Small manufacturers and training centres want one station on which they can try handling, light welding and camera inspection before they commit a production line. They need a six-axis industrial robot arm that carries a two-lens camera and stands on its own levelling platform. Dealers will deliver it, level it, install it and repair it, so motors and wearing parts must be replaceable on site with hand tools. At shows it must also stand free, at reduced speed. It must still know its position after being unplugged.

The control cabinet stands apart. The camera is supplied: body 113 × 70 × 58 mm, 0.75 kg, 24 V. Buyers may replace it with their own tool, or move the arm to their own pedestal.

The maker has machining, grinding, welding, sheet-metal, painting and fitting shops. It buys castings, forgings, extrusions, mouldings, gears, heat treatment, electronics and standard drives from regional suppliers.

| Need | Target or limit |
|---|---|
| Yearly volume | 300 |
| Payload, camera included | 6 kg, centred up to 100 mm ahead of the tool face and 50 mm off its axis |
| Reach, base axis to wrist centre | 1.43 m |
| Repeatability | ±0.1 mm |
| Base swing; wrist bend | ±150°; ±110° |
| Forearm and tool roll, camera fitted | ±150° each |
| Speed, from the base axis to tool roll | 140, 160, 170, 450, 375 and 550°/s |
| Footprint of the platform | 900 × 900 mm |
| Mass without cabinet | 320 kg |
| Floor out of level | 20 mm across the station |
| Tool face | ISO 9409-1-40-4-M6 |
| Arm's base | four M16 on a 280 mm square |
| Supply | 220 V, single phase, at the cabinet |
| Surroundings | indoors, dusty, 5 to 40 °C |
| Electrical safety | IEC 60204-1 |

**Design reasoning**

**What the load asks of each axis**

I start with the arm stretched out level. The shoulder axis lies 190 mm from the base axis, the upper arm is 595 mm long, and the wrist centre lies 633 mm along a forearm that is offset by 115 mm. Reach is 190 + 595 + √(633² + 115²) = 1,428 mm. The tool face is 108 mm beyond the wrist centre, so with its 50 mm of offset the payload's centre can be √(208² + 50²) = 214 mm from it.

At the wrist bend, 6 kg × 9.81 × 0.214 m is 12.6 Nm, and the wrist's own weight adds about 1 Nm. Tool roll needs 59 N × 0.05 m = 3 Nm. At the shoulder the payload gives about 85 Nm. With estimated link masses the total there is about 320 Nm, and at the elbow about 80 Nm.

Backlash decides the type of reducer. One arcminute at 1.43 m is 0.42 mm, four times the repeatability target, so ordinary planetary units lose. J1 to J3 get cycloidal reducers, which bring their own main bearings. J4 to J6 get strain-wave units, which are smaller.

| Axis | Static load | Reducer rated / peak | Motor torque × ratio, before losses |
|---|---|---|---|
| J2 | 320 Nm | 412 / 1,029 Nm | 4.8 × 121 = 581 Nm |
| J3 | 80 Nm | 167 / 412 Nm | 2.4 × 105 = 252 Nm |
| J4 | 14 Nm | 25 / 56 Nm | 1.27 × 50 = 64 Nm |
| J5 | 14 Nm | 16 / 37 Nm | 0.64 × 80 = 51 Nm |
| J6 | 3 Nm | 7 / 23 Nm | 0.64 × 50 = 32 Nm |

J1 carries no gravity torque while the platform is level. It takes J2's motor and reducer, with a longer input gear, so dealers stock one type of each.

**Keeping weight out of the wrist**

The simplest wrist has its motors inside it. Two 200 W motors with brakes weigh 2.7 kg, and at the wrist centre they would add 2.7 × 9.81 × 1.24 = 33 Nm at the shoulder. I put them behind the elbow with the J4 motor, where they balance part of the forearm. The price is a longer drive: belts, two concentric shafts and mitre gears, each with some play. That play lies ahead of the 80:1 and 50:1 reducers, which divide it.

The three motors sit 39 mm from the forearm's axis. The two wrist motors are then 2 × 39 × sin 54° = 63 mm apart, which just clears their 60 mm frames. They slide 0.75 mm each way to tension their belts. At J4's peak the belt pulls 56 / 50 / 0.0143 m = 78 N, or 112 N at 70% efficiency. A 6 mm belt bears 110 N, so J4 gets a 9 mm one, which bears 165 N. The other belts are 6 mm.

The wrist body hangs on one cheek. A second cheek would need another bearing in line and would widen the wrist. The J5 unit's crossed rollers carry the overhang, and both wrist belts run under one cover.

**A one-sided arm**

A forked upper arm would put a bearing on each side of the shoulder, but the two seats would have to align and the motor would be trapped between them. I hang the arm on the outside of the reducer, with the motor sunk in the turret from the other side. The elbow brings the forearm back into the base axis's plane. The arm then comes off sideways once its output screws are out.

The upper arm is a cored ductile-iron casting. An aluminium arm would be lighter, but the arm carries the end-stop pins of J2 and J3. In a crash I estimate up to 190 MPa around them, still to be tested. That is about where A356 yields, while the iron has 320 MPa. The turret is also ductile iron, and the base is cast iron. Elbow, forearm tube, fork, wrist body and cover are A356. At 300 a year sand casting suits all of these. It asks for draft, even walls and machining stock on the seats. The widest reducer seats are ground.

**Where the joints end**

J1 to J3 need stops that work without the controller. Tempered plates on the reducers' cases meet urethane-clad pins. At J1 the plate's half width and the buffer's radius make 18 mm at a radius of 110 mm, so contact comes at 180° − 9.4° = 170.6°, just past the controller's 170°.

The drive's peak pushes with 1,029 / 0.11 = 9.4 kN. The large pin is meant to bend first, at an estimated 34 kN. Two 8 mm dowels take each large plate's load, and the screws only hold it down. After a hard crash the dealer replaces a pin.

**Standing on a floor**

A 34 kN blow at 110 mm turns the station over with 3.7 kNm. To hold that by weight with feet 370 mm from the centre takes 3,740 / (9.81 × 0.37) = 1,030 kg. With the feet moved out to the footprint limit it still takes over 900 kg. So the platform is bolted down, with two M8 anchors through each foot. Over a corner this moment alone pulls each anchor with up to 3,740 / (2 × 1.05) = 1,780 N. The arm's sideways push at shoulder height can add to that, and the site's floor must hold both.

The platform is an 800 mm square deck, 15 mm thick, on 60 × 60 × 3 mm tube. A 20 mm pad under the deck takes the M16 threads. Welding moves the plate, so the base's seat is faced, its pin holes reamed and the pad tapped afterwards. The M16 feet can raise the deck by 30 mm with the weld nuts fully engaged, and lower it by 33 mm.

**Cables through a turning base**

A hollow J1 would let cables rise through the middle, but its motor would then need an offset drive. I keep the motor on the axis and lay two 22 mm trunks in the ring between the base column and a sheet guard, in loops that roll as J1 turns. At the tightest place, between the lined stop boss and the lined guard, they have 152 − 123 − 2 × 0.5 = 28 mm. The guard is in halves, so the loops can be reached with the turret in place.

At shoulder and elbow the harness stands out in loops along the axes. The camera's cables run along the outside of the forearm, and while they are fitted J4 and J6 are limited to half a turn each way. On each motor the power and encoder plugs have different threads, so they can't be exchanged. Two lithium cells keep the encoders' turn counts, and either can be changed while the other works.

Fast shafts leave their grease through lip seals, so the belts run dry. Warming by 40 K raises the trapped air's pressure by about 40 / 293 = 0.14 bar, under the 0.2 bar that such seals take at speed, so I fit no vents.

**Putting it together**

The platform is welded, machined and painted first. The turret receives its J1 and J2 drives and goes on the base, then the guard halves and the connector box. This unit is bolted to the deck and the upper arm screwed to J2. The forearm is built separately: elbow drives, hub, tube, wrist, then the rear belts and motors. It is screwed to the upper arm whole. Harness, grease, tool flange and camera follow. Gauge holes at J2 to J6, and a pin through the turret at J1, restore the zero positions after a motor change.

**Check against the brief**

- Payload: met on static torque at every axis, using estimated link masses. J5 is tightest, at 14 of 16 Nm. Acceleration with the full load is to be tested.
- Reach: met, 1,428 mm, which rounds to 1.43 m.
- Repeatability: to be tested. The wrist's belts and mitre gears are the doubtful part.
- Base swing and wrist bend: met at the joints, ±170° and ±125° against ±150° and ±110°. The cables' travel is to be tested.
- Rolls with camera: ±180° allowed. The cable loops are to be tested.
- Main-axis speed: J1 needs 2,820 rpm, within its motor's 3,000 rpm rating. J3 needs 2,980 rpm, with almost nothing in hand, and J2 needs 3,230 rpm, above the rating, so both are to be tested.
- Wrist speed: J4, J5 and J6 need 3,750, 5,000 and 4,580 rpm, above their motors' rated speed, so this is to be tested. For these and J2 the supplier's curves must first show enough torque at speed, or the motors change.
- Footprint: met where the platform is bolted down, 816 mm over the foot pads; missed at shows, where the outriggers pass 900 mm. The maker has still to be asked whether they may.
- Mass: 275 kg by estimate without the outriggers, which leaves them 45 kg of the 320 kg; to be weighed with them.
- Floor: met, with about 30 mm of adjustment each way.
- Tool face and base pattern: met, with four M6 on a 40 mm circle round a 25 mm recess, and holes for four M16 on a 280 mm square.
- Supply: the motors are 220 V types, to be tested with the separate cabinet. Its single-phase input has to be sized for all six: 4,550 W / 220 V = 21 A, before losses and the drives' power factor raise it.
- Standing free: missed as drawn. About 480 Nm is in hand against tipping, by estimate, but even at low speed J2's peak can add 1,029 − 320 = 709 Nm with the arm level, and it tips the station harder with the arm upright, when it also pushes sideways at shoulder height. In yaw J1's peak of 1,029 Nm comes too near the 1,100 Nm that the soles hold by estimate. So before release the platform needs bolt-on outriggers, which the model still lacks, that hold against the peaks, brakes and stop blows of J1 and J2 in every pose. Their reach, section and joints to the frame have still to be worked out, from the brakes' torques, the blows and the arm's inertia in each pose; until then the arm runs only bolted down. With them it is to be tested at a third of full speed.
- Dust, temperature and electrical safety: to be tested.
- Site repair: the motors, belts and cells are reachable with hand tools, but changing seals, bearings and reducers, and repair times, are to be tested.
- Position after unplugging: the cells keep the turn counts; how long they last is to be tested.
- Volume: the processes suit 300 a year; not costed.
- Light welding: not shown. The torch's mount and cable, and a return path that keeps the welding current out of the bearings, have still to be worked out.

One limit comes from the platform itself. The upper arm would meet the deck at about 131° forward over a corner, and a folded forearm gets there sooner. A limit on J2 alone isn't enough, so I set a safe zone in the controller: it keeps the upper arm off the deck, and the elbow, forearm, wrist and fitted tool off platform, floor and turret.

design.py (build123d, millimetres) builds the pieces and their assembly, and ends with product, the parts list, where each made piece names the folder of its shop programs. Its other words: bodies: what moves as one, the first standing still; joins: how the copies of a body hold; joints: a tree, each at 0 in the pose drawn; couples: gears, screws, belts and cables; cables: drawn only; order: each copy with the way it comes from, and how far; show: about six seconds of the product at work; yearly: how many are made in a year; spec: the ratings, loads, sizes and flows of such a product; drives: what moves each axis; tools: tool points with their payload; tolerances: datums, sizes and fits that matter, by piece. Part 1 of 5:

FILE: design.py
"""Six-axis industrial robot arm, 6 kg and 1.43 m, with a camera, on a levelling platform.

Pieces of the arm are drawn with x along the link and z along the joint axes, toward the upper arm's side.
"""

import math
from functools import cache
from types import SimpleNamespace as Sizes

from build123d import *


# ---------------------------------------------------------------- axes and pose
DECK_Z = 205  # top of the deck above the floor
TURRET_Z = 219  # seat of the J1 reducer above the base face
SHOULDER_X, SHOULDER_Z = 190, 161  # J2 from that seat
ARM_L = 595  # J2 to J3
ELBOW_OFFSET = 115  # J3 to the forearm's axis
FOREARM_L = 633  # on to the wrist centre
J1_POSE, ARM_LEAN, FOREARM_RISE, J5_POSE = -8, 28, 3, -64
J1_RANGE, J4_RANGE, J5_RANGE, J6_RANGE = 170, 210, 125, 360  # each way
J2_BACK, J2_FORWARD, J3_UP, J3_DOWN = 85, 155, 90, 80
LEAD = 0.5  # lead-in of seats and spigots, and the break of cut edges that a hand meets
SLIP = 0.03  # a spigot is this much under its H7 seat; seats too wide for the boring head are ground
TIGHT, TIGHT_8 = 0.01, 0.004  # a journal is this much over its bearing: m5, and k5 on 8 mm
PUSH = 0.01  # the seat of a keyed hub is this much under its bore, g6
GRIP = 0.01  # a seat is this much under its bearing, N7
BOND = 0.02  # a seat is this much over a bearing that is set with retaining compound
SPOT = 1.5  # depth of a machined seat in a cast face
CLEAR = {3: 3.4, 4: 4.5, 5: 5.5, 6: 6.6, 8: 9, 16: 17.5}
PITCH = {3: 0.5, 4: 0.7, 5: 0.8, 6: 1, 8: 1.25, 10: 1.5, 12: 1.75, 16: 2}
ZERO = Sizes(d=4, depth=5)  # a reamed hole each side of J2 to J6: at the axis's zero a gauge with two pins drops in
DECK_DOWEL, OUTPUT_DOWEL = Sizes(d=10, l=20, r=120), Sizes(d=8, l=20, r=28)  # they clock the base and the cycloidal reducers
DIAMOND_PIN = Sizes(l=10, land=2.5, shank=6, shank_l=9)  # DIN 6321 C, the base's second pin: relieved along the line of the two, it lets their pitch be 0.05 out
FOREARM_DOWEL, WRIST_DOWEL = Sizes(d=4, l=12), Sizes(d=3, l=10)  # one in each flange from J4 to the tool

# ---------------------------------------------------------------- bought drives
RV_LARGE = Sizes(flange=190, thick=16, body=160, front=43, rear=28, out=130, face=49, pcd=175, screw=8, out_pcd=102, out_screws=18, gear=36, bore=14, ratio=121, stop_screws=3)
RV_SMALL = Sizes(flange=146, thick=20, body=124, front=35, rear=20, out=100, face=41, pcd=135, screw=6, out_pcd=86, out_screws=16, gear=30, bore=12, ratio=105, stop_screws=2)
CASE_SCREWS, CASE_STEP, CASE_THREAD = 16, 22.5, 16
OUTPUT_RECESS = 3
WAVE_4 = Sizes(flange=95, thick=8, body=74, front=16, rear=25.5, out=62, face=19, pcd=84, screws=12, start=0, out_pcd=46, out_screws=8, out_screw=4, shaft=26, bores=(26.4, 26.4), ratio=50, dowel=FOREARM_DOWEL, dowel_r=23)
WAVE_5 = Sizes(flange=80, thick=6, body=66, front=9, rear=0, out=56, face=17, pcd=74, screws=8, start=22.5, out_pcd=44, out_screws=8, out_screw=3, shaft=17, bores=(30, 23), ratio=80, dowel=WRIST_DOWEL, dowel_r=22)
WAVE_6 = Sizes(flange=73, thick=16, body=54, front=19.5, rear=12, out=30, face=24, pcd=64, screws=8, start=22.5, out_pcd=17, out_screws=6, out_screw=3, shaft=11, bores=(11.4, 11.4), ratio=50, dowel=WRIST_DOWEL, dowel_r=10.5)
WAVE_4_INPUT = Sizes(d=34, bore=21, end=31.5, pcd=27.5, screws=6)
WAVE_5_INPUT = Sizes(bore=10.5, tail=25, tail_l=4, collars=(27, 19), play=0.1)  # its two collars lie between a 6705 in the wrist body and a 6803 in the cheek
WAVE_6_HUB = 16  # keyed, and locked on its shaft by a set screw
GEAR_KEY, PULLEY_KEY, SHAFT_KEY = Sizes(w=6, l=20, sunk=3.5, way=2.8), Sizes(w=5, l=20, sunk=3, way=2.3), Sizes(w=2, l=6, sunk=1.2, way=1)  # DIN 6885 A
KEY_END = 3  # from the end of a motor's shaft
# A power plug and an encoder plug never have the same thread, so that they can't be exchanged (IEC 60204-1, 13.4.5).
LARGE_PLUG, LARGE_ENCODER_PLUG = Sizes(socket=24, thread=16, d=26, rise=94, reach=36), Sizes(socket=17, thread=12, d=20, rise=70, reach=30)
SMALL_POWER_PLUG, SMALL_PLUG = Sizes(socket=15, thread=9, d=17, rise=34, reach=24), Sizes(socket=12, thread=9, d=16, rise=34, reach=24)
SERVO_1500 = Sizes(frame=130, pilot=110, pilot_l=6, pcd=145, screw=8, flange=12, stator=95, brake=35, encoder=33, cap=96, shaft=22, shaft_l=55, thread=10, end_screw=6, plugs=(LARGE_PLUG, LARGE_ENCODER_PLUG), key=GEAR_KEY)
SERVO_750 = Sizes(frame=80, pilot=70, pilot_l=6, pcd=90, screw=6, flange=8, stator=75, brake=35, encoder=28, cap=62, shaft=19, shaft_l=35, thread=10, end_screw=5, plugs=(SMALL_POWER_PLUG, SMALL_PLUG), key=GEAR_KEY)
SERVO_400 = Sizes(frame=60, pilot=50, pilot_l=3, pcd=70, screw=5, flange=7, stator=62, brake=30, encoder=26, cap=52, shaft=14, shaft_l=40, end_screw=0, plugs=(SMALL_POWER_PLUG, SMALL_PLUG), key=PULLEY_KEY)
SERVO_200 = Sizes(**{**vars(SERVO_400), "stator": 50, "shaft_l": 30})
PULLEY_TEETH, BELT_PITCH, PULLEY_FLANGE, PULLEY_HUB, PULLEY_HUB_D = 30, 3, 32, 14, 26  # GT3, 3 mm
PULLEY_W, J4_PULLEY_W, PULLEY_SIDE = 8, 11, 1  # belts 6 and 9 wide bear 110 and 165 N; the joints' peaks pull 46 N, and 112 N at J4
PULLEY_R = PULLEY_TEETH * BELT_PITCH / (2 * math.pi)
BELT_LAND, BELT_BACK, BELT_TOOTH, PULLEY_GROOVE = 0.38, 0.8, 1.1, 1.28
MITRE_TEETH, MITRE_BACK, MITRE_HUB, MITRE_SCREW, MITRE_KEY = 26, 21, 20, 17.7, 17  # module 1; distances from the apex
SHIM = Sizes(d=10, t=0.5)  # behind a mitre gear: it bears on the inner ring alone, and sets the backlash
FLAT = 0.5  # the tubes are too thin for keys: two flats of this depth drive their hubs

# ---------------------------------------------------------------- platform
DECK, DECK_T, TUBE, TUBE_WALL, BLOCK_H = 800, 15, 60, 3, 72
CORNER, DECK_R = (DECK - TUBE) / 2, 1
CROSS_Y, PAD, PAD_T, PAD_R = 210, 340, 20, 10
ACCESS_D = 130  # under the J1 output screws and grease plug
DECK_SEAT = Sizes(depth=1, margin=2)  # round the base; it is faced, and the pins' holes are reamed, after welding
FOOT_D, FOOT_H, FOOT_STUD, FOOT_SLEEVE = 80, 48, 100, 22
FOOT_SOLE, FOOT_ANCHORS = 3, 54  # a rubber sole, and two holes for M8 floor anchors

# ---------------------------------------------------------------- base
BASE_R, BASE_T, LUG_R, BOLT_SQUARE = 159, 17, 27, 280
COLUMN_R, COLUMN_TOP_R, COLUMN_WALL, COLUMN_ROOF = 95, 91, 10, 153
COLUMN_H = TURRET_Z - RV_LARGE.face + OUTPUT_RECESS
HOLD_HOLES = Sizes(pcd=240, count=4, start=45, d=9)  # they hold it on the mill
RIM_H, RIM_WALL = 37, 14  # carries the guard
REAR_PAD_R, REAR_PAD_W, REAR_PAD_X = 128, 94, -113  # carries the J1 stop pin, and the box on seats at this x
STOP_BOSS = Sizes(w=60, r=123, corner=10)  # over the shelf the pad is milled to this
SHELF = Sizes(z=133, t=10, inner=104, outer=151, half=48, edge=6, screw_x=-94.5, finger=17, gap=0.5, thread=12)  # it carries the trunks' upper legs over the standoffs
LINER = Sizes(t=0.5, guard=80, boss=25, low=145, wrap=-106)  # wear tape: between boss and guard the 22 mm trunks have 28 mm
J1_ZERO = Sizes(d=6, r=113, base=169, turret=79, depth=10)  # with J1 at 90 degrees a pin drops through the turret into the pad
BUNDLE_D, CAMERA_D, DATA_D = 22, 14, 12  # a sleeve of motor cables, and the camera's two cables
CLIP = Sizes(band=15, wall=2.3, tab=1.6, reach=20, end=5, thread=10)  # P-clips round the sleeves
BASE_CLIPS = [(144, angle) for angle in (136, -136)]  # radius and angle of their screws on the rim
GUARD_R, GUARD_H, SHEET = 152, 215, 2
GUARD_BREAK = 0.3  # its cut edges are brushed
GUARD_SEAM, GUARD_GAP, GUARD_BUTT = 4, 2, 0.5  # degrees: the front seam, its gap, and the gap of the seam opposite
GUARD_ARC = 180 - (GUARD_GAP + GUARD_BUTT) / 2
NEAR_GUARD, FAR_GUARD = Sizes(start=GUARD_SEAM + 180 + GUARD_BUTT / 2, screws=(230, 285, 340)), Sizes(start=GUARD_SEAM + GUARD_GAP / 2, screws=(30, 80, 130))
GUARD_SCREWS, GUARD_SCREW_Z = NEAR_GUARD.screws + FAR_GUARD.screws, 27
GUARD_WINDOW = Sizes(half=28, low=45, high=137)
BOX_X, BOX_W, BOX_LOW, BOX_HIGH, BOX_SIDE_X, BOX_GAP, BEND_R = -210, 150, 25, 140, -136.5, 0.5, 2
STANDOFF_Y, STANDOFF_Z, STANDOFF_THREAD = 38, (57, 126), 10
EARTH_X, EARTH_Z, EARTH_SPOT = -122, 110, 40  # bare face for the earth wire
BOX_EARTH = Sizes(at=(0, 126), d=5, l=12)  # self-clinching earth stud in the rear wall; the sheet round it is masked from the powder
CLINCH = {3: Sizes(hole=4.2, d=6.3, h=1.5), 4: Sizes(hole=5.4, d=7.9, h=2)}  # self-clinching nuts
STANDOFF_L = REAR_PAD_X - BOX_X - SHEET
CONNECTOR = Sizes(y=12, z=92, cut=(82, 35), holes=(103, 32), size=(113, 43))  # heavy-duty housing, size 16 B
GLAND = Sizes(y=55, z=45, hole=22.7, thread=22.5, flats=26, h=28)  # PG16, for the camera's cable
PANEL = Sizes(x=-170, z=82, size=(66, 90), window=(44, 64), holes=(55, 78))
CELL_D, CELL_L, CELL_X, CLAMP_W, CLAMP_L, CLAMP_LEG, CLAMP_T, CLAMP_SCREWS = 14.5, 50.5, 11.5, 42, 57, 8, 1.5, 22
CLAMP_SPACER, CELL_PAD = 16, (10, 40, 2)  # the screws pull up on spacers, and only foam presses the cells
BOARD = Sizes(size=(60, 26), t=1.6, holes=52, z=46, lift=8)
BOARD_PLUGS = ((18, 7), (8, 7), (-16, 7))  # from the two cells, and to the encoders

# ---------------------------------------------------------------- turret
DISC_R, DISC_T, BOSS_R, BOSS_H, BOSS_WALL, BOSS_ROOF = 146, 16, 100, 86, 10, 17
CUP_R, CUP_SEAT, CUP_BACK, CUP_MOTOR, CUP_POCKET_R = 101, 58, 35, 12, 88
NECK_NEAR, NECK_FAR, MOTOR_SEAT = 48, 28, 168
CABLE_HOLES, CABLE_HOLE_D = ((-120, -26), (-120, 26)), 34
TURRET_CLIPS, TURRET_CLIP_Z, CUP_ZERO_W = (143, -143), 74, 50
LEDGE_X, LEDGE_H, LEDGE_HALF = -124, 36, 60  # carries the cable shield
SHIELD_HALF, SHIELD_LOW, SHIELD_HIGH, SHIELD_SCREW, SHIELD_SCREW_Z = 42, 4, 78, 21, 27
CUP_PLUG_W, BOSS_PLUG_Z, PLUG_D = 22.5, 52, 10  # grease plugs M10 x 1
# A stop pin's collar bears on the casting, and its plate meets it just above the collar. The large pin takes 20 kN without yielding
# and bends at 34 kN, the small one 14 and 24 kN; the drives' peaks give 9 and 5 kN. After a crash at full speed the bent pin is renewed.
# The pin is the weakest link: as it bends, a plate's dowel carries 30 kN of the 53 that shear it (17 of 30 kN at J3), and the upper arm stays under its yield of 320 MPa.
STOP_LARGE = Sizes(pin_r=110, core=13, buffer=20, pin_l=24, collar=28, collar_l=9, flats=24, stud=16, stud_l=20, nose=16, t=20, screw_l=50, plate_r=98, dowel=Sizes(d=8, l=24, r=87.5, angle=11.25))
STOP_SMALL = Sizes(pin_r=86, core=10, buffer=16, pin_l=17, collar=25, collar_l=7, flats=22, stud=12, stud_l=16, nose=16, t=10, screw_l=40, plate_r=76, dowel=Sizes(d=6, l=20, r=67.5, angle=22.5))
STOP_HALF = 28.5  # degrees that a plate reaches each way
J1_STOPS, J2_STOPS, J3_STOPS = (0,), (190, 280), (6.25, 163.75)  # each plate lies under case screws

# ---------------------------------------------------------------- upper arm
ARM_W = CUP_SEAT + RV_LARGE.face - OUTPUT_RECESS  # inner face, from the arm's middle plane
ARM_R = (90, 69)  # round the shoulder and the elbow
ARM_BACK_R, ARM_FRONT_R = 1130, 640  # convex and concave flank
ARM_CROWN = ((-100, 56), (200, 65), (680, 35))  # the outer face is an arc through these
ARM_WALL, ARM_DRAFT, ARM_EDGE = 7, 3, 4
SHOULDER_EYE = Sizes(x=0, r=69, tip=(76, 34), tip_r=36, hub=43, groove=61, floor=15, top=27, rv=RV_LARGE)
ELBOW_EYE = Sizes(x=ARM_L, r=53, tip=(545, 25), tip_r=26, hub=36, groove=50, floor=13, top=23, rv=RV_SMALL)
RING_T = 3
ANCHORS = ((157, 42, 68), (465, 42, 58))  # x, y and height of the pads
ARM_HOLDS, ARM_HOLE_D = ((96, 28), (76, 56), (529, 19), (539, 41)), 7  # they hold it on the mill
TIE_HOLES = [(x, y + side * 21) for x, y, _ in ANCHORS for side in (-1, 1)]  # the cables are tied down under each plate
ANCHOR = Sizes(size=(32, 90), t=3, screws=58, slot=(16, 40))
ARM_FLAT = Sizes(r=87.5, h=12)  # bare face round the J2 zero hole
J3_ZERO = Sizes(angle=70, z=54)  # on the arm, and along J3 in the elbow housing
ARM_EARTH = Sizes(at=(86, 44), d=16, top=19)  # boss of the arm's earth screw
STOP_FLOORS = (Sizes(t=15, flat=132, end=152, boss_r=19), Sizes(t=12, flat=103, end=123, boss_r=15))  # round a stop pin the inner wall is this thick from hub to flanks, and runs out at these distances from the hub

# ---------------------------------------------------------------- elbow housing
BARREL = ((63.6, -18, 2.9), (64, 0, 2.9), (63, 40, 2.75), (62, 80, 2.3), (60.6, 120, 2.03), (59, 163, 2))  # half width, x, fullness of the upper half (2 is round)
BARREL_REAR, BARREL_FRONT = BARREL[0][1], BARREL[-1][1]
ELBOW_SEAT = ARM_W + OUTPUT_RECESS - RV_SMALL.face
ELBOW_R, WEB_IN, ELBOW_MOTOR, ELBOW_MOTOR_R, ELBOW_RECESS = 77, 45, 28, 68, 106
ELBOW_PLUG = Sizes(r=67, angle=270, z=38, thread=12)  # lets out the old grease
ELBOW_THREAD, PLATE_THREAD, J4_THREAD = 12, 12, 9
BELT_ROOM_R, MID_WALL = 56, (14, 22.5)
BELT_WAY = 38  # milled along each belt: it clears the belt's back by 3 with the motor slid out
BELT_PORTS, BELT_PORT_D, BELT_PORT_X = (90, 0), 24, -3  # set screws are reached, and belts guided on and measured, through these
J4_ZERO = Sizes(angle=90, barrel=157, hub=170)
J4_SEAT, J4_WALL = 140, 20
J4_SEAL = Sizes(d=80, od=100, w=10, x=152)
PLATE_T, PLATE_SCREW_R, PLATE_SCREWS = 10, 60, (110, 135, 225, 250, 344, 16)
HARNESS_T, HARNESS_SCREWS, HARNESS_TURNS = 5, ((-124, 33), (-80, 38)), (65, 90)  # the bracket lies under the first two plate screws
PLATE_DOWELS, DOWEL_D, DOWEL_DEPTH = (122, 237), 3, 7
MOTOR_SLIDE = 0.75  # each way: M4 screws in the motors' 5.5 holes let the belts be tensioned
MOTOR_X = BARREL_REAR - PLATE_T
MOTOR_CENTRES, MOTOR_TURNS = 39, {4: 180, 5: 54, 6: -54}  # from the forearm's axis
BELT_X = {4: 1, 5: -8, 6: -17}  # rear faces of the pulleys
INPUT_TUBE = Sizes(d=21.6, seat=20, bore=16, flange=4, spigot=3, clock=96)

# ---------------------------------------------------------------- forearm
HUB = Sizes(d=118, rear=164, front=189, web=173, pocket=92, pcd=109, thread=10)
FOREARM = Sizes(rear_d=101, front_d=70, flange=8, land=4, neck=438, end=468, front_flange=88, front_pcd=79, spigot=62, wall=5, screws=8, start=22.5, play=0.08)  # its milled spigot has this play in the hub
NECK_CABLES = ((0, 51), (-134, 50))  # angle and radius of the camera's two cables in the tie on the neck
FORK_SCREW_STEP, FORK_SCREW_SEAT = 44, 35.5  # seven screws that a driver reaches past the cheek; the dowel lies under it
OUTER_SHAFT = Sizes(d=15, bore=11, seat_l=70, clock=90)  # drives J5
INNER_SHAFT = Sizes(d=8, clock=90)  # drives J6; on its five bearings it first whirls at 10,000 rpm, twice its speed
NEEDLE_BEARING_BORE = 8  # HK0810: shaft diameter, inside the needles
NEEDLE_BEARING_OD = 12  # outside diameter, once pressed in
NEEDLE_BEARING_L = 10  # width
NEEDLE_BEARING_NEEDLE = 1.5  # needle diameter
NEEDLE_BEARING_N = 15  # needles
NEEDLE_BEARING_WALL = 0.5  # cup wall
NOSE_BEARING = Sizes(d=12, w=3.5, flange=13.6, flange_t=0.8)  # MF128, right behind the inner shaft's gear

# ---------------------------------------------------------------- wrist, from its centre
FORK_X = FOREARM.end - FOREARM_L
FORK_FLANGE_T, BLOCK_R, BLOCK_NOSE = 12, 24, -71.5
CHEEK_R, CHEEK_REAR_R, CHEEK_REAR, CHEEK_IN, CHEEK_OUT, CHEEK_SINK = 44, 33, -95, 37, 46, 3.2
J5_SEAL = Sizes(d=65, od=82, w=5, x=31)  # it is pressed down on a shoulder of the wrist body
WEAR_SLEEVE = Sizes(bore=61, low=30, lead=1)  # the seal's track, hardened and plunge-ground, on the ring of the cheek that pilots the J5 output
CHEEK_BEARING = Sizes(d=26, w=5, shoulder=23)  # 6803: the reducer's output shuts it in against this shoulder
BODY_BEARING = Sizes(d=32, w=4)  # 6705: the reducer's case shuts it in
# Every fast shaft leaves its grease through a lip seal.
SHAFT_SEAL = Sizes(d=8, od=14, w=4)  # in each cartridge, and in the J5 wave generator on the axle
J5_INPUT_SEAL = Sizes(d=17, od=25, w=3)  # in the cheek
OUTER_SEAL, INNER_SEAL = Sizes(d=15, od=35, w=7), Sizes(d=8, od=12, w=3)  # in the mouth of the fork, and in the outer shaft against its last needle bearing
FORK_PLUGS, BODY_PLUG_Z, BODY_PLUG_THREAD = (-112, -78), -2, 12  # grease goes into each gear room by one plug and out by the other
J5_ZERO, J6_ZERO, J6_PLUG = Sizes(angle=80, z=15), Sizes(angle=-45, r=44, x=61), (51, -8)
CROSS_X = {5: -104.5, 6: -67}  # cross shafts: they leave each belt 1 mm of slack, to slide it on
WRIST_BELT_W = {5: 47, 6: 56}  # inner faces of the pulleys
CARTRIDGE = Sizes(d=30, seat=41, end=44, flange_r=17, ear=19.5, ear_r=4, floor=6, thread=6, bore=12, web=(31, 38))  # its seal lies against the web
GEAR_ROOM, GEAR_ROOM_END = 29, -71.5
IDLER = Sizes(x=-22, y={5: -19, 6: 19.4}, bore=10, d=19, w=5, throw=2.5, lift=2.5, flats=11, head=2.5, thread=7)  # bearings 6800 on eccentrics tension the wrist belts
COVER_OUT, COVER_WALL, COVER_PORT, COVER_SINK = 71.5, 3.5, -54, 9.5
COVER_SCREWS = [(x, y) for x in (-68, -43) for y in (-29, 29)]
BODY, BODY_REAR, BODY_FRONT, BODY_EDGE = 68, -33, 72, 10
SWING_GAP = 2  # between the wrist body and two milled flats on the fork's nose, at the ends of J5
BODY_BOSS, BODY_NECK = (9, 36), 5  # the neck is as wide as the J6 reducer's flange
J5_SEAT, J6_ROOM, AXLE_END = 20, 26, -26
AXLE_CAP = Sizes(d=13, free=13.5, w=4.5, wall=1.1)  # it closes the bore in the far wall through which an anvil backs the 688's inner ring, and then the axle
J5_CLOCK, AXLE_CLOCK = -2, -16  # the pulleys' teeth meet their belts
J5_THREAD, J6_THREAD = 7, 10
TOOL_FLANGE = Sizes(rear=93, step=101, face=108, d=63, rim=50, recess=25, floor=99, pcd=40, dowel=6)  # ISO 9409-1-40-4-M6; 6 deep over the screw heads

# ---------------------------------------------------------------- camera, along the J6 axis
ADAPTER_D, ADAPTER_T, ADAPTER_SPIGOT, ADAPTER_SINK = 62, 10, 3, 6.4
ADAPTER_SLOT = 6.6  # the dowel's slot points at the spigot, so that it only clocks the adapter
POST_D, POST_L, POST_SCREW, POST_GROOVE = 34, 45, 8, (18.5, 20)
BRACKET_Z, BRACKET_T, BRACKET_SINK = TOOL_FLANGE.face + ADAPTER_T + POST_L, 8, 5.2
CAMERA = Sizes(x=(-45, 25), y=(-50, 8), l=113, lens=28, lens_l=35, lenses=((-26, -19), (9, -7)), sockets=((-30, -12, -12), (-26, -38, 0)), screws=((15, -26), (15, -41)))
CAMERA_Z = BRACKET_Z + BRACKET_T
HOOD = Sizes(at=(-47, 9), turn=45, w=55, top=161, end=288, notch=12, back=28, t=2, screws=(24, 38), thread=6)

BOTTOM = (Align.CENTER, Align.CENTER, Align.MIN)
TOP = (Align.CENTER, Align.CENTER, Align.MAX)
FLIP = Rot(180, 0, 0)
ALONG = Rot(0, 90, 0)  # z along a link
CUP = Pos(SHOULDER_X, 0, SHOULDER_Z) * Rot(90, 0, 0)  # J2 in the turret
J3_AXIS = Pos(0, -ELBOW_OFFSET)  # in the elbow housing


# ================================================================ sketches and features
def polar(r, angle):
    return r * math.cos(math.radians(angle)), r * math.sin(math.radians(angle))


def circle_of(pcd, count, start=0):
    return [polar(pcd / 2, start + 360 * k / count) for k in range(count)]


def grid_of(dx, dy, x=0, y=0):
    return [(x + i * dx / 2, y + j * dy / 2) for i, j in ((-1, -1), (1, -1), (1, 1), (-1, 1))]


def radial(r, angle, z):
    """A place on a drum, with its z pointing outward."""
    return Rot(0, 0, angle) * Pos(r, 0, z) * ALONG


def case_holes(rv, stops):
    return circle_of(rv.pcd, CASE_SCREWS, stops[0] + (rv.stop_screws - 1) * CASE_STEP / 2)


def stop_holes(rv, angle=0):
    return [polar(rv.pcd / 2, angle + (k - (rv.stop_screws - 1) / 2) * CASE_STEP) for k in range(rv.stop_screws)]


def stop_dowels(stop, angle=0):
    return [polar(stop.dowel.r, angle + side * stop.dowel.angle) for side in (-1, 1)]


def wave_dowel(wave):
    """Between the first two output screws."""
    return polar(wave.dowel_r, 180 / wave.out_screws)


def outline(*corners):
    """A face through corners (x, y); a third number rounds that corner."""
    points = [c[:2] for c in corners]
    if sum(a[0] * b[1] - a[1] * b[0] for a, b in zip(points, points[1:] + points[:1])) < 0:
        points.reverse()
    with BuildSketch() as face:
        Polygon(*points, align=None)
        for x, y, radius in (c for c in corners if len(c) > 2):
            fillet(face.vertices().sort_by_distance((x, y, 0))[0], radius)
    return face.sketch


def drop(a, ra, b, rb):
    """Two circles and the tangents between them."""
    way = math.degrees(math.atan2(b[1] - a[1], b[0] - a[0]))
    side = math.degrees(math.acos((ra - rb) / math.dist(a, b)))
    on_a = [Vector(a) + polar(ra, way + t) for t in (side, 180, -side)]
    on_b = [Vector(b) + polar(rb, way + t) for t in (-side, 0, side)]
    with BuildSketch() as face:
        with BuildLine():
            ThreePointArc(*on_a)
            Line(on_a[2], on_b[0])
            ThreePointArc(*on_b)
            Line(on_b[2], on_a[0])
        make_face()
    return face.sketch


def spun(*corners, arc=360):
    """The outline (radius, z) revolved about z."""
    with BuildPart() as solid:
        revolve(Plane.XZ * outline(*corners), Axis.Z, arc)
    return solid.part


def sleeve(bore, d, low, high, arc=360):
    return spun((bore / 2, low), (d / 2, low), (d / 2, high), (bore / 2, high), arc=arc)


def rod(bore, d, low, high, lead=LEAD):
    """A rod or tube with chamfered ends."""
    r = d / 2
    return spun((bore / 2, low), (r - lead, low), (r, low + lead), (r, high - lead), (r - lead, high), (bore / 2, high))


def seat(d, depth, lead=LEAD):
    """The room of a bore with its lead-in, from z = 0 down."""
    return spun((0, 0), (d / 2 + lead, 0), (d / 2, -lead), (d / 2, -depth), (0, -depth))


def reamed(d, depth):
    """The room of a blind reamed hole, from z = 0 down; the drill goes a little further."""
    return spun((0, 1), (d / 2, 1), (d / 2, -depth), (d / 2 - 0.05, -depth), (d / 2 - 0.05, -depth - 0.6), (0, -depth - 0.6))


def zero_hole():
    return reamed(ZERO.d, ZERO.depth)


def flats(d, low, high):
    """What two flats take off a shaft, on its +x and -x sides."""
    with BuildPart() as cut:
        with Locations((0, 0, low)), PolarLocations(d / 2 - FLAT, 2):
            Box(d, d, high - low, align=(Align.MIN, Align.CENTER, Align.MIN))
    return cut.part


def make_key(key):
    with BuildPart() as bar:
        with BuildSketch(Plane.YZ):
            SlotOverall(key.l, key.w, rotation=90)
        extrude(amount=key.w)
    return bar.part


def key_place(key, d, z):
    return Pos(d / 2 - key.sunk, 0, z)


def hub_bore(d, low, high, key=None):
    """The room of a bore with a keyway toward +x, or else with two flats."""
    with BuildPart() as room:
        add(sleeve(0, d, low, high))
        if key:
            with Locations((0, 0, low)):
                Box(d / 2 + key.way, key.w, high - low, align=(Align.MIN, Align.CENTER, Align.MIN))
        else:
            add(flats(d + PUSH, low, high), mode=Mode.SUBTRACT)
    return room.part


def ridge(z, up, turn=0, slope=1):
    """A block from z up, whose underside has draft away from a parting plane that holds x, or x turned."""
    rise = 200 * math.tan(math.radians(slope))
    with BuildPart() as block:
        extrude(Rot(0, 0, turn) * (Plane.YZ * outline((0, z), (200, z + rise), (200, z + up), (-200, z + up), (-200, z + rise))), 200, both=True)
    return block.part


def bend_profile(t, leg):
    """A quarter bend and its leg: the sheet ends at x = 0 with its outside on y = 0, and turns up to y = leg."""
    with BuildSketch() as face:
        with Locations((0, BEND_R + t)):
            Circle(BEND_R + t)
            Circle(BEND_R, mode=Mode.SUBTRACT)
        Rectangle(BEND_R + t, BEND_R + t, align=Align.MIN, mode=Mode.INTERSECT)
        with Locations((BEND_R, BEND_R + t)):
            Rectangle(t, leg - BEND_R - t, align=Align.MIN)
    return face.sketch


def bent_edge(t, leg, length):
    with BuildPart() as edge:
        extrude(Plane.XZ * bend_profile(t, leg), length / 2, both=True)
    return edge.part


# ================================================================ platform
DECK_DOWELS = circle_of(2 * DECK_DOWEL.r, 2, 90)


def deck_blank():
    with BuildSketch() as face:
        RectangleRounded(DECK, DECK, DECK_R)
        Circle(ACCESS_D / 2, mode=Mode.SUBTRACT)
        with Locations(*grid_of(BOLT_SQUARE, BOLT_SQUARE)):
            Circle(CLEAR[16] / 2, mode=Mode.SUBTRACT)
    return face.face()


def make_deck():
    with BuildPart() as deck:
        extrude(deck_blank(), DECK_T)
        chamfer([edge for face in deck.faces().filter_by(Axis.Z) for edge in face.outer_wire().edges()], LEAD)
        extrude(Pos(0, 0, DECK_T) * base_outline(DECK_SEAT.margin), DECK_SEAT.depth, dir=(0, 0, -1), mode=Mode.SUBTRACT)
        for place, d in zip(DECK_DOWELS, (DECK_DOWEL.d, DIAMOND_PIN.shank)):
            with Locations((*place, DECK_T - DECK_SEAT.depth)):
                add(reamed(d - GRIP, DECK_DOWEL.l / 2), mode=Mode.SUBTRACT)
    return deck.part


def pad_blank():
    with BuildSketch() as face:
        RectangleRounded(PAD, PAD, PAD_R)
        Circle(ACCESS_D / 2, mode=Mode.SUBTRACT)
    return face.face()


def make_mounting_pad():
    with BuildPart() as pad:
        extrude(pad_blank(), PAD_T)
        chamfer(pad.edges().group_by(Axis.Z)[0], LEAD)
        with Locations(*grid_of(BOLT_SQUARE, BOLT_SQUARE)):
            Hole(16 / 2)
    return pad.part


def make_frame_tube():
    with BuildPart() as tube:
        with BuildSketch(Plane.YZ):
            RectangleRounded(TUBE, TUBE, TUBE_WALL + 1)
            RectangleRounded(TUBE - 2 * TUBE_WALL, TUBE - 2 * TUBE_WALL, 1, mode=Mode.SUBTRACT)
        extrude(amount=DECK / 2 - TUBE, both=True)
    return tube.part


def make_corner_block():
    with BuildPart() as block:
        Box(TUBE, TUBE, BLOCK_H, align=BOTTOM)
        Hole(CLEAR[16] / 2)
    return block.part


# ================================================================ base
STOP_THREAD = STOP_LARGE.stud_l + 4


def base_outline(grow=0, lugs=None):
    with BuildSketch() as flange:
        Circle(BASE_R + grow)
        for corner in lugs or grid_of(BOLT_SQUARE, BOLT_SQUARE):
            add(drop((corner[0] / 2, corner[1] / 2), 52 + grow, corner, LUG_R + grow))
        fillet([v for v in flange.vertices() if abs(math.hypot(v.X, v.Y) - BASE_R - grow) < 0.01 and abs(v.Y) > 1], 20 - grow)
    return flange.sketch


LEDGE_W = SHELF.finger + 2 * SHELF.gap
SHELF_SCREWS = [(SHELF.screw_x, side * (STOP_BOSS.w + LEDGE_W) / 2) for side in (-1, 1)]


def stop_boss_outline(grow=0):
    with BuildSketch() as face:
        Rectangle(2 * GUARD_R, STOP_BOSS.w + 2 * grow, align=(Align.MAX, Align.CENTER))
        Circle(STOP_BOSS.r + grow, mode=Mode.INTERSECT)
        fillet(face.vertices().group_by(Axis.X)[0], STOP_BOSS.corner + grow)
    return face.sketch


def ledges():
    """What the cutter takes off the rear pad, round the boss."""
    with BuildSketch() as face:
        add(stop_boss_outline(LEDGE_W))
        add(stop_boss_outline(), mode=Mode.SUBTRACT)
        split(bisect_by=Plane.YZ.offset(SHELF.screw_x), keep=Keep.BOTTOM)
        with Locations(*SHELF_SCREWS):
            Circle(LEDGE_W / 2)
    return face.sketch


@cache
def base_casting(stock=0):
    """Flange with four lugs, the guard's rim and the column; stock lies on the column's top."""
    inner, top = GUARD_R - RIM_WALL, COLUMN_H + stock
    with BuildPart() as base:
        extrude(base_outline(), BASE_T, taper=2)
        fillet(base.edges().group_by(Axis.Z)[-1], 2)
        add(spun((0, 1), (GUARD_R, 1), (GUARD_R, BASE_T), (GUARD_R - 0.4, RIM_H), (inner + 1, RIM_H, 2), (inner, BASE_T - 3, 4), (COLUMN_R, BASE_T - 3, 8), (COLUMN_TOP_R, top), (0, top)))
        with BuildSketch(Plane.XY.offset(1)) as pad:
            with Locations((-60, 0)):
                Rectangle(REAR_PAD_R, REAR_PAD_W, align=(Align.MAX, Align.CENTER))
            Circle(REAR_PAD_R, mode=Mode.INTERSECT)
            fillet(pad.vertices(), 6)
        extrude(amount=top - 1, taper=1)
    return base.part


def column_room(low=-1):
    r = COLUMN_R - COLUMN_WALL
    return spun((0, low), (r + 4 + low / 10, low), (r + 4, -0.1), (r, 4), (COLUMN_TOP_R - COLUMN_WALL, COLUMN_ROOF - SPOT, 8), (0, COLUMN_ROOF - SPOT))


def make_base():
    with BuildPart() as base:
        add(base_casting())
        add(column_room(), mode=Mode.SUBTRACT)
        extrude(Pos(0, 0, SHELF.z) * ledges(), COLUMN_H - SHELF.z, dir=(0, 0, 1), mode=Mode.SUBTRACT)
        with Locations((0, 0, SHELF.z)), Locations(*SHELF_SCREWS):
            Hole(5 / 2, SHELF.thread)
        with Locations((0, 0, BASE_T)), Locations(*grid_of(BOLT_SQUARE, BOLT_SQUARE)):
            CounterBoreHole(CLEAR[16] / 2, 32 / 2, SPOT)
        with PolarLocations(HOLD_HOLES.pcd / 2, HOLD_HOLES.count, HOLD_HOLES.start):
            Hole(HOLD_HOLES.d / 2, BASE_T)
        with Locations((0, 0, COLUMN_ROOF)), Locations((0, 0), *circle_of(RV_LARGE.out_pcd, RV_LARGE.out_screws)):
            Cylinder(16 / 2, SPOT, align=TOP, mode=Mode.SUBTRACT)
        with Locations((0, 0, COLUMN_H)):
            add(seat(RV_LARGE.out, OUTPUT_RECESS), mode=Mode.SUBTRACT)
            with PolarLocations(RV_LARGE.out_pcd / 2, RV_LARGE.out_screws):
                Hole(CLEAR[8] / 2, 22)
            Hole(PLUG_D / 2, 22)  # grease drain
            with Locations((OUTPUT_DOWEL.r, 0)):
                Hole((OUTPUT_DOWEL.d + SLIP) / 2, 22)
            with Locations((-STOP_LARGE.pin_r, 0)):
                Hole(STOP_LARGE.stud / 2, STOP_THREAD)
            with Locations(polar(J1_ZERO.r, J1_ZERO.base)):
                add(reamed(J1_ZERO.d, J1_ZERO.depth), mode=Mode.SUBTRACT)
        with Locations(*DECK_DOWELS):
            Hole((DECK_DOWEL.d + SLIP) / 2, BASE_T)
        for spot, places in ((12, [(REAR_PAD_X, y, z) for y, z in STANDOFFS]), (EARTH_SPOT, [(EARTH_X, 0, EARTH_Z)])):
            with Locations(*places):
                Cylinder(spot / 2, 12, rotation=(0, -90, 0), align=BOTTOM, mode=Mode.SUBTRACT)
                Cylinder(5 / 2, STANDOFF_THREAD, rotation=(0, 90, 0), align=BOTTOM, mode=Mode.SUBTRACT)
        with Locations(*[(*polar(*clip), RIM_H) for clip in BASE_CLIPS]):
            Hole(5 / 2, CLIP.thread)
        with Locations(*[radial(GUARD_R, angle, GUARD_SCREW_Z) for angle in GUARD_SCREWS]):
            Hole(4 / 2, RIM_WALL + 1)
    return base.part


def shelf_outline():
    s = SHELF
    with BuildSketch() as face:
        Circle(s.outer)
        Circle(s.inner, mode=Mode.SUBTRACT)
        add(outline((0, 0), polar(2 * s.outer, 180 - s.half), polar(2 * s.outer, 180 + s.half)), mode=Mode.INTERSECT)
        with Locations(*SHELF_SCREWS), Locations((-s.finger / 2, 0)):
            SlotCenterToCenter(s.finger, s.finger)
        add(stop_boss_outline(s.gap), mode=Mode.SUBTRACT)
        with Locations(*SHELF_SCREWS):
            Circle(CLEAR[5] / 2, mode=Mode.SUBTRACT)
    return face.sketch


def make_cable_shelf():
    """Its ends are rounded where the trunks slide on and off."""
    with BuildPart() as shelf:
        extrude(shelf_outline(), SHELF.t, dir=(0, 0, 1))
        fillet(shelf.edges().group_by(Axis.Z)[-1].filter_by(GeomType.LINE).sort_by(SortBy.LENGTH)[-2:], SHELF.edge)
    return shelf.part


def guard_half(half):
    """With the box drawn back, each half comes off sideways from under the turret, and bares the trunks, their clips and the stop pin."""
    with BuildPart() as guard:
        with Locations(Rot(0, 0, half.start)):
            add(sleeve(2 * GUARD_R, 2 * (GUARD_R + SHEET), BASE_T, BASE_T + GUARD_H, GUARD_ARC))
        with Locations(Rot(0, 0, 180 - GUARD_WINDOW.half)):
            add(sleeve(GUARD_R, 3 * GUARD_R, GUARD_WINDOW.low, GUARD_WINDOW.high, 2 * GUARD_WINDOW.half), mode=Mode.SUBTRACT)
        chamfer([edge for face in guard.faces().filter_by(GeomType.CYLINDER) for edge in face.edges()], GUARD_BREAK)
        with Locations(*[radial(GUARD_R, angle, GUARD_SCREW_Z) for angle in half.screws]):
            Hole(5 / 2, 5)
    return guard.part


def make_drum_guard():
    return guard_half(NEAR_GUARD)


def make_far_drum_guard():
    return guard_half(FAR_GUARD)


BOX_Z = (BOX_LOW + BOX_HIGH) / 2
BOX_WALL = Plane((BOX_X, 0, 0), x_dir=(0, 1, 0), z_dir=(1, 0, 0))  # outside of the rear wall, looking in
BOX_SIDE = Plane((PANEL.x, BOX_W / 2, PANEL.z), x_dir=(-1, 0, 0), z_dir=(0, 1, 0))
STANDOFFS = [(y, z) for y in (-STANDOFF_Y, STANDOFF_Y) for z in STANDOFF_Z]
BOARD_POSTS = [(y, BOARD.z) for y in (-BOARD.holes / 2, BOARD.holes / 2)]


def make_connector_box():
    corner = BEND_R + SHEET
    wide, high = BOX_W - 2 * corner, BOX_HIGH - BOX_LOW - 2 * corner
    with BuildPart() as box:
        with Locations(BOX_WALL), Locations((0, BOX_Z)):
            Box(wide, high, SHEET, align=BOTTOM)
            for turn, out, length in ((0, wide, high), (90, high, wide), (180, wide, high), (270, high, wide)):
                with Locations(Rot(0, 0, turn) * Pos(out / 2, 0)):
                    add(bent_edge(SHEET, BOX_SIDE_X - BOX_X, length))
        for z in (BOX_LOW, BOX_HIGH - SHEET):  # lid and floor reach over the sides
            with Locations((BOX_X + corner + SHEET, 0, z)):
                Box(BOX_SIDE_X - BOX_X - corner - SHEET, BOX_W, SHEET, align=(Align.MIN, Align.CENTER, Align.MIN))
        for y in (-BOX_W / 2, BOX_W / 2 - SHEET):
            with Locations((BOX_X + corner + SHEET, y, BOX_Z)):
                Box(BOX_SIDE_X - BOX_X - corner - SHEET, SHEET, high + 2 * (BEND_R - BOX_GAP), align=(Align.MIN, Align.MIN, Align.CENTER))
        Cylinder(GUARD_R + SHEET + BOX_GAP, GUARD_H, align=BOTTOM, mode=Mode.SUBTRACT)
        with BuildSketch(BOX_WALL):
            with Locations((CONNECTOR.y, CONNECTOR.z)):
                RectangleRounded(*CONNECTOR.cut, 2)
            with Locations(*grid_of(*CONNECTOR.holes, CONNECTOR.y, CONNECTOR.z)):
                Circle(CLINCH[4].hole / 2)
            with Locations(*STANDOFFS):
                Circle(CLEAR[5] / 2)
            with Locations(*BOARD_POSTS):
                Circle(CLINCH[3].hole / 2)
            with Locations((GLAND.y, GLAND.z)):
                Circle(GLAND.hole / 2)
            with Locations(BOX_EARTH.at):
                Circle(BOX_EARTH.d / 2)
        extrude(amount=SHEET, mode=Mode.SUBTRACT)
        with BuildSketch(BOX_SIDE):
            RectangleRounded(*PANEL.window, 2)
            with Locations(*grid_of(*PANEL.holes)):
                Circle(CLINCH[4].hole / 2)
        extrude(amount=-SHEET, mode=Mode.SUBTRACT)
    return box.part


def make_battery_panel():
    with BuildPart() as panel:
        with BuildSketch():
            RectangleRounded(*PANEL.size, 4)
            with Locations(*grid_of(*PANEL.holes)):
                Circle(CLEAR[4] / 2, mode=Mode.SUBTRACT)
            with GridLocations(0, CLAMP_SCREWS, 1, 2):
                Circle(CLEAR[3] / 2, mode=Mode.SUBTRACT)
        extrude(amount=SHEET)
    return panel.part


def make_battery_clamp():
    """The cells' leads pass over its low walls."""
    wide, long = CLAMP_W - 2 * (BEND_R + CLAMP_T), CLAMP_L - 2 * (BEND_R + CLAMP_T)
    with BuildPart() as clamp:
        Box(wide, long, CLAMP_T, align=BOTTOM)
        for turn, out, length in ((0, wide, long), (90, long, wide), (180, wide, long), (270, long, wide)):
            with Locations(Rot(0, 0, turn) * Pos(out / 2, 0)):
                add(bent_edge(CLAMP_T, CLAMP_LEG, length))
        with GridLocations(0, CLAMP_SCREWS, 1, 2):
            Hole(CLINCH[3].hole / 2)
    return clamp.part


def make_battery_board():
    with BuildPart() as board:
        with BuildSketch():
            Rectangle(*BOARD.size)
            with GridLocations(BOARD.holes, 0, 2, 1):
                Circle(3.2 / 2, mode=Mode.SUBTRACT)
        extrude(amount=BOARD.t)
    return board.part


# ================================================================ turret
@cache
def turret_body():
    """Disc, boss, neck and shoulder cup, parted in the arm's middle plane."""
    with BuildPart() as neck:
        side = Plane.XZ * outline((70, 10), (141, 10), (141, 58, 30), (SHOULDER_X, 70), (SHOULDER_X, SHOULDER_Z), (96, 150), (91, 80), (70, 70))
        extrude(side, NECK_NEAR, dir=(0, -1, 0), taper=2)
        extrude(side, NECK_FAR, dir=(0, 1, 0), taper=2)
        fillet(neck.edges().group_by(Axis.Y)[0] + neck.edges().group_by(Axis.Y)[-1], 6)
    with BuildPart() as ledge:
        add(sleeve(0, 2 * DISC_R, DISC_T - 4, LEDGE_H + 2))
        side = Plane.XZ * outline((-DISC_R - 10, 0), (LEDGE_X + 1, 0), (LEDGE_X + 1, LEDGE_H + 1, 4), (-DISC_R - 10, LEDGE_H + 1))
        extrude(side, LEDGE_HALF, both=True, taper=1.5, mode=Mode.INTERSECT)
    with BuildPart() as turret:
        add(spun((0, 0), (BOSS_R, 0), (DISC_R, 5, 2), (DISC_R, DISC_T, 3), (BOSS_R, DISC_T + 5, 10), (BOSS_R, BOSS_H - 4, 6), (86, BOSS_H - 2), (MOTOR_SEAT / 2, BOSS_H), (0, BOSS_H)))
        add([neck.part, ledge.part])
        with Locations(CUP):
            add(spun((0, -CUP_BACK), (CUP_R - 0.7, -CUP_BACK, 4), (CUP_R, 0), (CUP_R - 1.1, CUP_SEAT), (0, CUP_SEAT)))
        fillet(turret.edges(Select.NEW), 5)
    return turret.part


def boss_room():
    """The cored room over the J1 reducer."""
    r, roof = BOSS_R - BOSS_WALL, BOSS_H - BOSS_ROOF
    return spun((0, RV_LARGE.rear + 2), (r, RV_LARGE.rear + 2, 6), (r, roof, 8), (0, roof))


def motor_pocket():
    """The cored room round the J2 motor."""
    return spun((0, CUP_MOTOR - SPOT), (CUP_POCKET_R, CUP_MOTOR - SPOT, 3), (CUP_POCKET_R + 1, -CUP_BACK - 1), (0, -CUP_BACK - 1))


TURRET_ZERO = CUP * radial(CUP_R - 1, 0, CUP_ZERO_W)
TURRET_CLIP_SCREWS = [radial(BOSS_R, angle, TURRET_CLIP_Z) for angle in TURRET_CLIPS]

def make_turret():
    rv, servo = RV_LARGE, SERVO_1500
    with BuildPart() as turret:
        add(turret_body())
        add(boss_room(), mode=Mode.SUBTRACT)
        with Locations(FLIP):
            add(seat(rv.body, rv.rear + 3), mode=Mode.SUBTRACT)
            with Locations(*case_holes(rv, J1_STOPS)):
                Hole(rv.screw / 2, CASE_THREAD)
        with Locations((0, 0, BOSS_H)):
            add(seat(servo.pilot, BOSS_ROOF), mode=Mode.SUBTRACT)
            with PolarLocations(servo.pcd / 2, 4, 45):
                Hole(servo.screw / 2, servo.thread)  # blind, so that no grease passes the O-ring
        with Locations(*CABLE_HOLES):
            Hole(CABLE_HOLE_D / 2)
        with Locations(*TURRET_CLIP_SCREWS):
            Hole(5 / 2, CLIP.thread)
        with Locations(polar(J1_ZERO.r, J1_ZERO.turret)):
            Hole(J1_ZERO.d / 2, 2 * DISC_T)
        with Locations(TURRET_ZERO):
            add(zero_hole(), mode=Mode.SUBTRACT)
        with Locations(*[radial(DISC_R, 180 + a, SHIELD_SCREW_Z) for a in (-SHIELD_SCREW, SHIELD_SCREW)]):
            Hole(4 / 2, 8)
        with Locations(radial(BOSS_R, 90, BOSS_PLUG_Z)):
            Hole(PLUG_D / 2, BOSS_WALL + 2)
        with Locations(CUP):
            add(motor_pocket(), mode=Mode.SUBTRACT)
            with Locations((0, 0, CUP_SEAT)):
                add(seat(rv.body, rv.rear + 1), mode=Mode.SUBTRACT)
                with Locations(*case_holes(rv, J2_STOPS)):
                    Hole(rv.screw / 2, CASE_THREAD)
            with Locations(Pos(0, 0, CUP_MOTOR) * FLIP):
                Cylinder(MOTOR_SEAT / 2, SPOT, align=BOTTOM, mode=Mode.SUBTRACT)
                add(seat(servo.pilot, 20), mode=Mode.SUBTRACT)
                with PolarLocations(servo.pcd / 2, 4, 45):
                    Hole(servo.screw / 2, servo.thread)
            with Locations(radial(CUP_R, 90, CUP_PLUG_W)):  # grease way
                Hole(PLUG_D / 2, 14)
                Hole(9 / 2, CUP_R - servo.pilot / 2 + 2)
    return turret.part


def make_cable_shield():
    with BuildPart() as shield:
        with Locations(Rot(0, 0, 180 - SHIELD_HALF)):
            add(sleeve(2 * DISC_R, 2 * (DISC_R + SHEET), SHIELD_LOW, SHIELD_HIGH, 2 * SHIELD_HALF))
        with Locations(*[radial(DISC_R, 180 + a, SHIELD_SCREW_Z) for a in (-SHIELD_SCREW, SHIELD_SCREW)]):
            Hole(5 / 2, 5)
    return shield.part


def stop_plate(rv, stop):
    """Two hardened dowels in the reducer's case take the blow; the screws only hold it down. The steel is bought quenched and tempered, 30 HRC."""
    with BuildPart() as plate:
        with BuildSketch() as face:
            Circle(stop.plate_r)
            add(outline((0, 0), polar(2 * stop.plate_r, -STOP_HALF), polar(2 * stop.plate_r, STOP_HALF)), mode=Mode.INTERSECT)
            Rectangle(stop.pin_r + 8, stop.nose, align=(Align.MIN, Align.CENTER))
            Circle(rv.body / 2 + 0.3, mode=Mode.SUBTRACT)
            fillet([v for v in face.vertices() if math.hypot(v.X, v.Y) > rv.pcd / 2], 2)
            with Locations(*stop_holes(rv)):
                Circle(CLEAR[rv.screw] / 2, mode=Mode.SUBTRACT)
            with Locations(*stop_dowels(stop)):
                Circle((stop.dowel.d + SLIP) / 2, mode=Mode.SUBTRACT)
        extrude(amount=stop.t)
    return plate.part


def make_stop_plate():
    return stop_plate(RV_LARGE, STOP_LARGE)


def make_elbow_stop_plate():
    return stop_plate(RV_SMALL, STOP_SMALL)


def stud_relief(stop):
    """Diameter and length of the groove that the thread runs out in."""
    return stop.stud - 1.5 * PITCH[stop.stud], 2 * PITCH[stop.stud]


def stop_pin(stop):
    root, relief = stud_relief(stop)
    r, core, tip = stop.stud / 2, stop.core / 2, -stop.stud_l
    with BuildPart() as pin:
        add(spun((0, tip), (root / 2, tip), (r, tip + r - root / 2), (r, -relief), (root / 2, -relief), (root / 2, 0), (stop.collar / 2, 0), (stop.collar / 2, stop.collar_l),
                 (core + 1, stop.collar_l), (core, stop.collar_l + 1), (core, stop.pin_l - 1), (core - 1, stop.pin_l), (0, stop.pin_l)))
        with PolarLocations(stop.flats / 2, 2):  # for the spanner
            Box(stop.collar, stop.collar, stop.collar_l, align=(Align.MIN, Align.CENTER, Align.MIN), mode=Mode.SUBTRACT)
    return pin.part


def make_stop_pin():
    return stop_pin(STOP_LARGE)


def make_elbow_stop_pin():
    return stop_pin(STOP_SMALL)


# ================================================================ upper arm
def arm_outline(inset=0):
    """Two circles, joined by a convex and a concave arc that touch both."""
    (r0, r1), ends = ARM_R, (Vector(0, 0), Vector(ARM_L, 0))
    touch = []
    for big, way in ((ARM_BACK_R, -1), (ARM_FRONT_R, 1)):
        d0, d1 = big + way * r0, big + way * r1
        x = (d0**2 - d1**2 + ARM_L**2) / (2 * ARM_L)
        centre, r = Vector(x, -math.sqrt(d0**2 - x**2)), big + way * inset
        touch.append([centre + (p - centre).normalized() * r for p in (ends[0], Vector(x, 0), ends[1])])
    back, front = touch
    with BuildSketch() as face:
        with BuildLine():
            ThreePointArc(*front)
            ThreePointArc(front[2], (ARM_L + r1 - inset, 0), back[2])
            ThreePointArc(*back[::-1])
            ThreePointArc(back[0], (inset - r0, 0), front[0])
        make_face()
    return face.sketch


def under_crown(inset=0):
    """All that lies under the arm's arched outer face."""
    crown = [(x, z - inset) for x, z in ARM_CROWN]
    with BuildPart() as block:
        with BuildSketch(Plane.XZ):
            with BuildLine():
                ThreePointArc(*crown)
                Polyline(crown[2], (crown[2][0], -10), (crown[0][0], -10), crown[0])
            make_face()
        extrude(amount=200, both=True)
    return block.part


@cache
def upper_arm_body(stock=0):
    with BuildPart() as arm:
        extrude(arm_outline(), 70, dir=(0, 0, 1), taper=ARM_DRAFT)
        add(under_crown(), mode=Mode.INTERSECT)
        fillet(max(arm.faces(), key=lambda f: f.center().Z).edges(), ARM_EDGE)
        for x, y, top in ANCHORS:
            with BuildSketch(Plane.XY.offset(top - 10)):
                with Locations((x, y)):
                    SlotOverall(ANCHOR.size[1] + 8, ANCHOR.size[0] + 8, rotation=90)
            extrude(amount=10 + stock, taper=10)
    return arm.part


@cache
def upper_arm_room(top=75, stock=0):
    """The two windows and the cable tunnel between them; stock stays on the hubs."""
    with BuildPart() as room:
        with BuildSketch(Plane.XY.offset(ARM_WALL)):
            add(arm_outline(ARM_WALL + 1.5))
            add(outline((0, 0), polar(200, -45), (ARM_L - 160, -120), (ARM_L, 0), (ARM_L, 200), polar(200, 94)), mode=Mode.INTERSECT)
        extrude(amount=70)
        add(under_crown(ARM_WALL), mode=Mode.INTERSECT)
        for eye in (SHOULDER_EYE, ELBOW_EYE):
            with Locations((eye.x, 0)):
                add(spun((0, 0), (eye.r + 8, 0), (eye.r + 2, eye.floor + 2), (0, eye.floor + 2)), mode=Mode.SUBTRACT)
        for eye in (SHOULDER_EYE, ELBOW_EYE):
            with BuildSketch(Plane.XY.offset(eye.floor + 2)):
                add(drop((eye.x, 0), eye.r, eye.tip, eye.tip_r))
            extrude(amount=top - eye.floor - 2)
            with Locations((eye.x, 0)):
                add(sleeve(0, 2 * (eye.hub + stock), 0, eye.top + stock), mode=Mode.SUBTRACT)
        for hub, stop, floor in zip((Pos(), Pos(ARM_L, 0) * Rot(0, 0, 180)), (STOP_LARGE, STOP_SMALL), STOP_FLOORS):
            side = outline((0, 0), (floor.end + 10, 0), (floor.end + 10, ARM_WALL), (floor.end, ARM_WALL, 20), (floor.flat, floor.t, 20), (0, floor.t))
            extrude(hub * (Plane.XZ * side), 150, both=True, mode=Mode.SUBTRACT)
            with Locations(hub * Pos(stop.pin_r, 0)):  # boss of the stop pin
                add(spun((0, 0), (floor.boss_r + 3, 0), (floor.boss_r + 3, floor.t), (floor.boss_r, floor.t, 2.5), (floor.boss_r - 1, stop.stud_l, 1), (0, stop.stud_l)), mode=Mode.SUBTRACT)
        with Locations(ARM_EARTH.at):
            add(sleeve(0, ARM_EARTH.d, 0, ARM_EARTH.top + stock), mode=Mode.SUBTRACT)
    return room.part


STOP_PINS = [(STOP_LARGE.pin_r, 0), (ARM_L - STOP_SMALL.pin_r, 0)]
ARM_ZEROS = [radial(ARM_FLAT.r, -90, ARM_FLAT.h / 2), Pos(ARM_L, 0) * radial(ARM_R[1], J3_ZERO.angle, ARM_FLAT.h / 2)]


def anchor_rims(arm):
    return [arm.faces().filter_by(Axis.Z).sort_by_distance(anchor)[0].outer_wire() for anchor in ANCHORS]
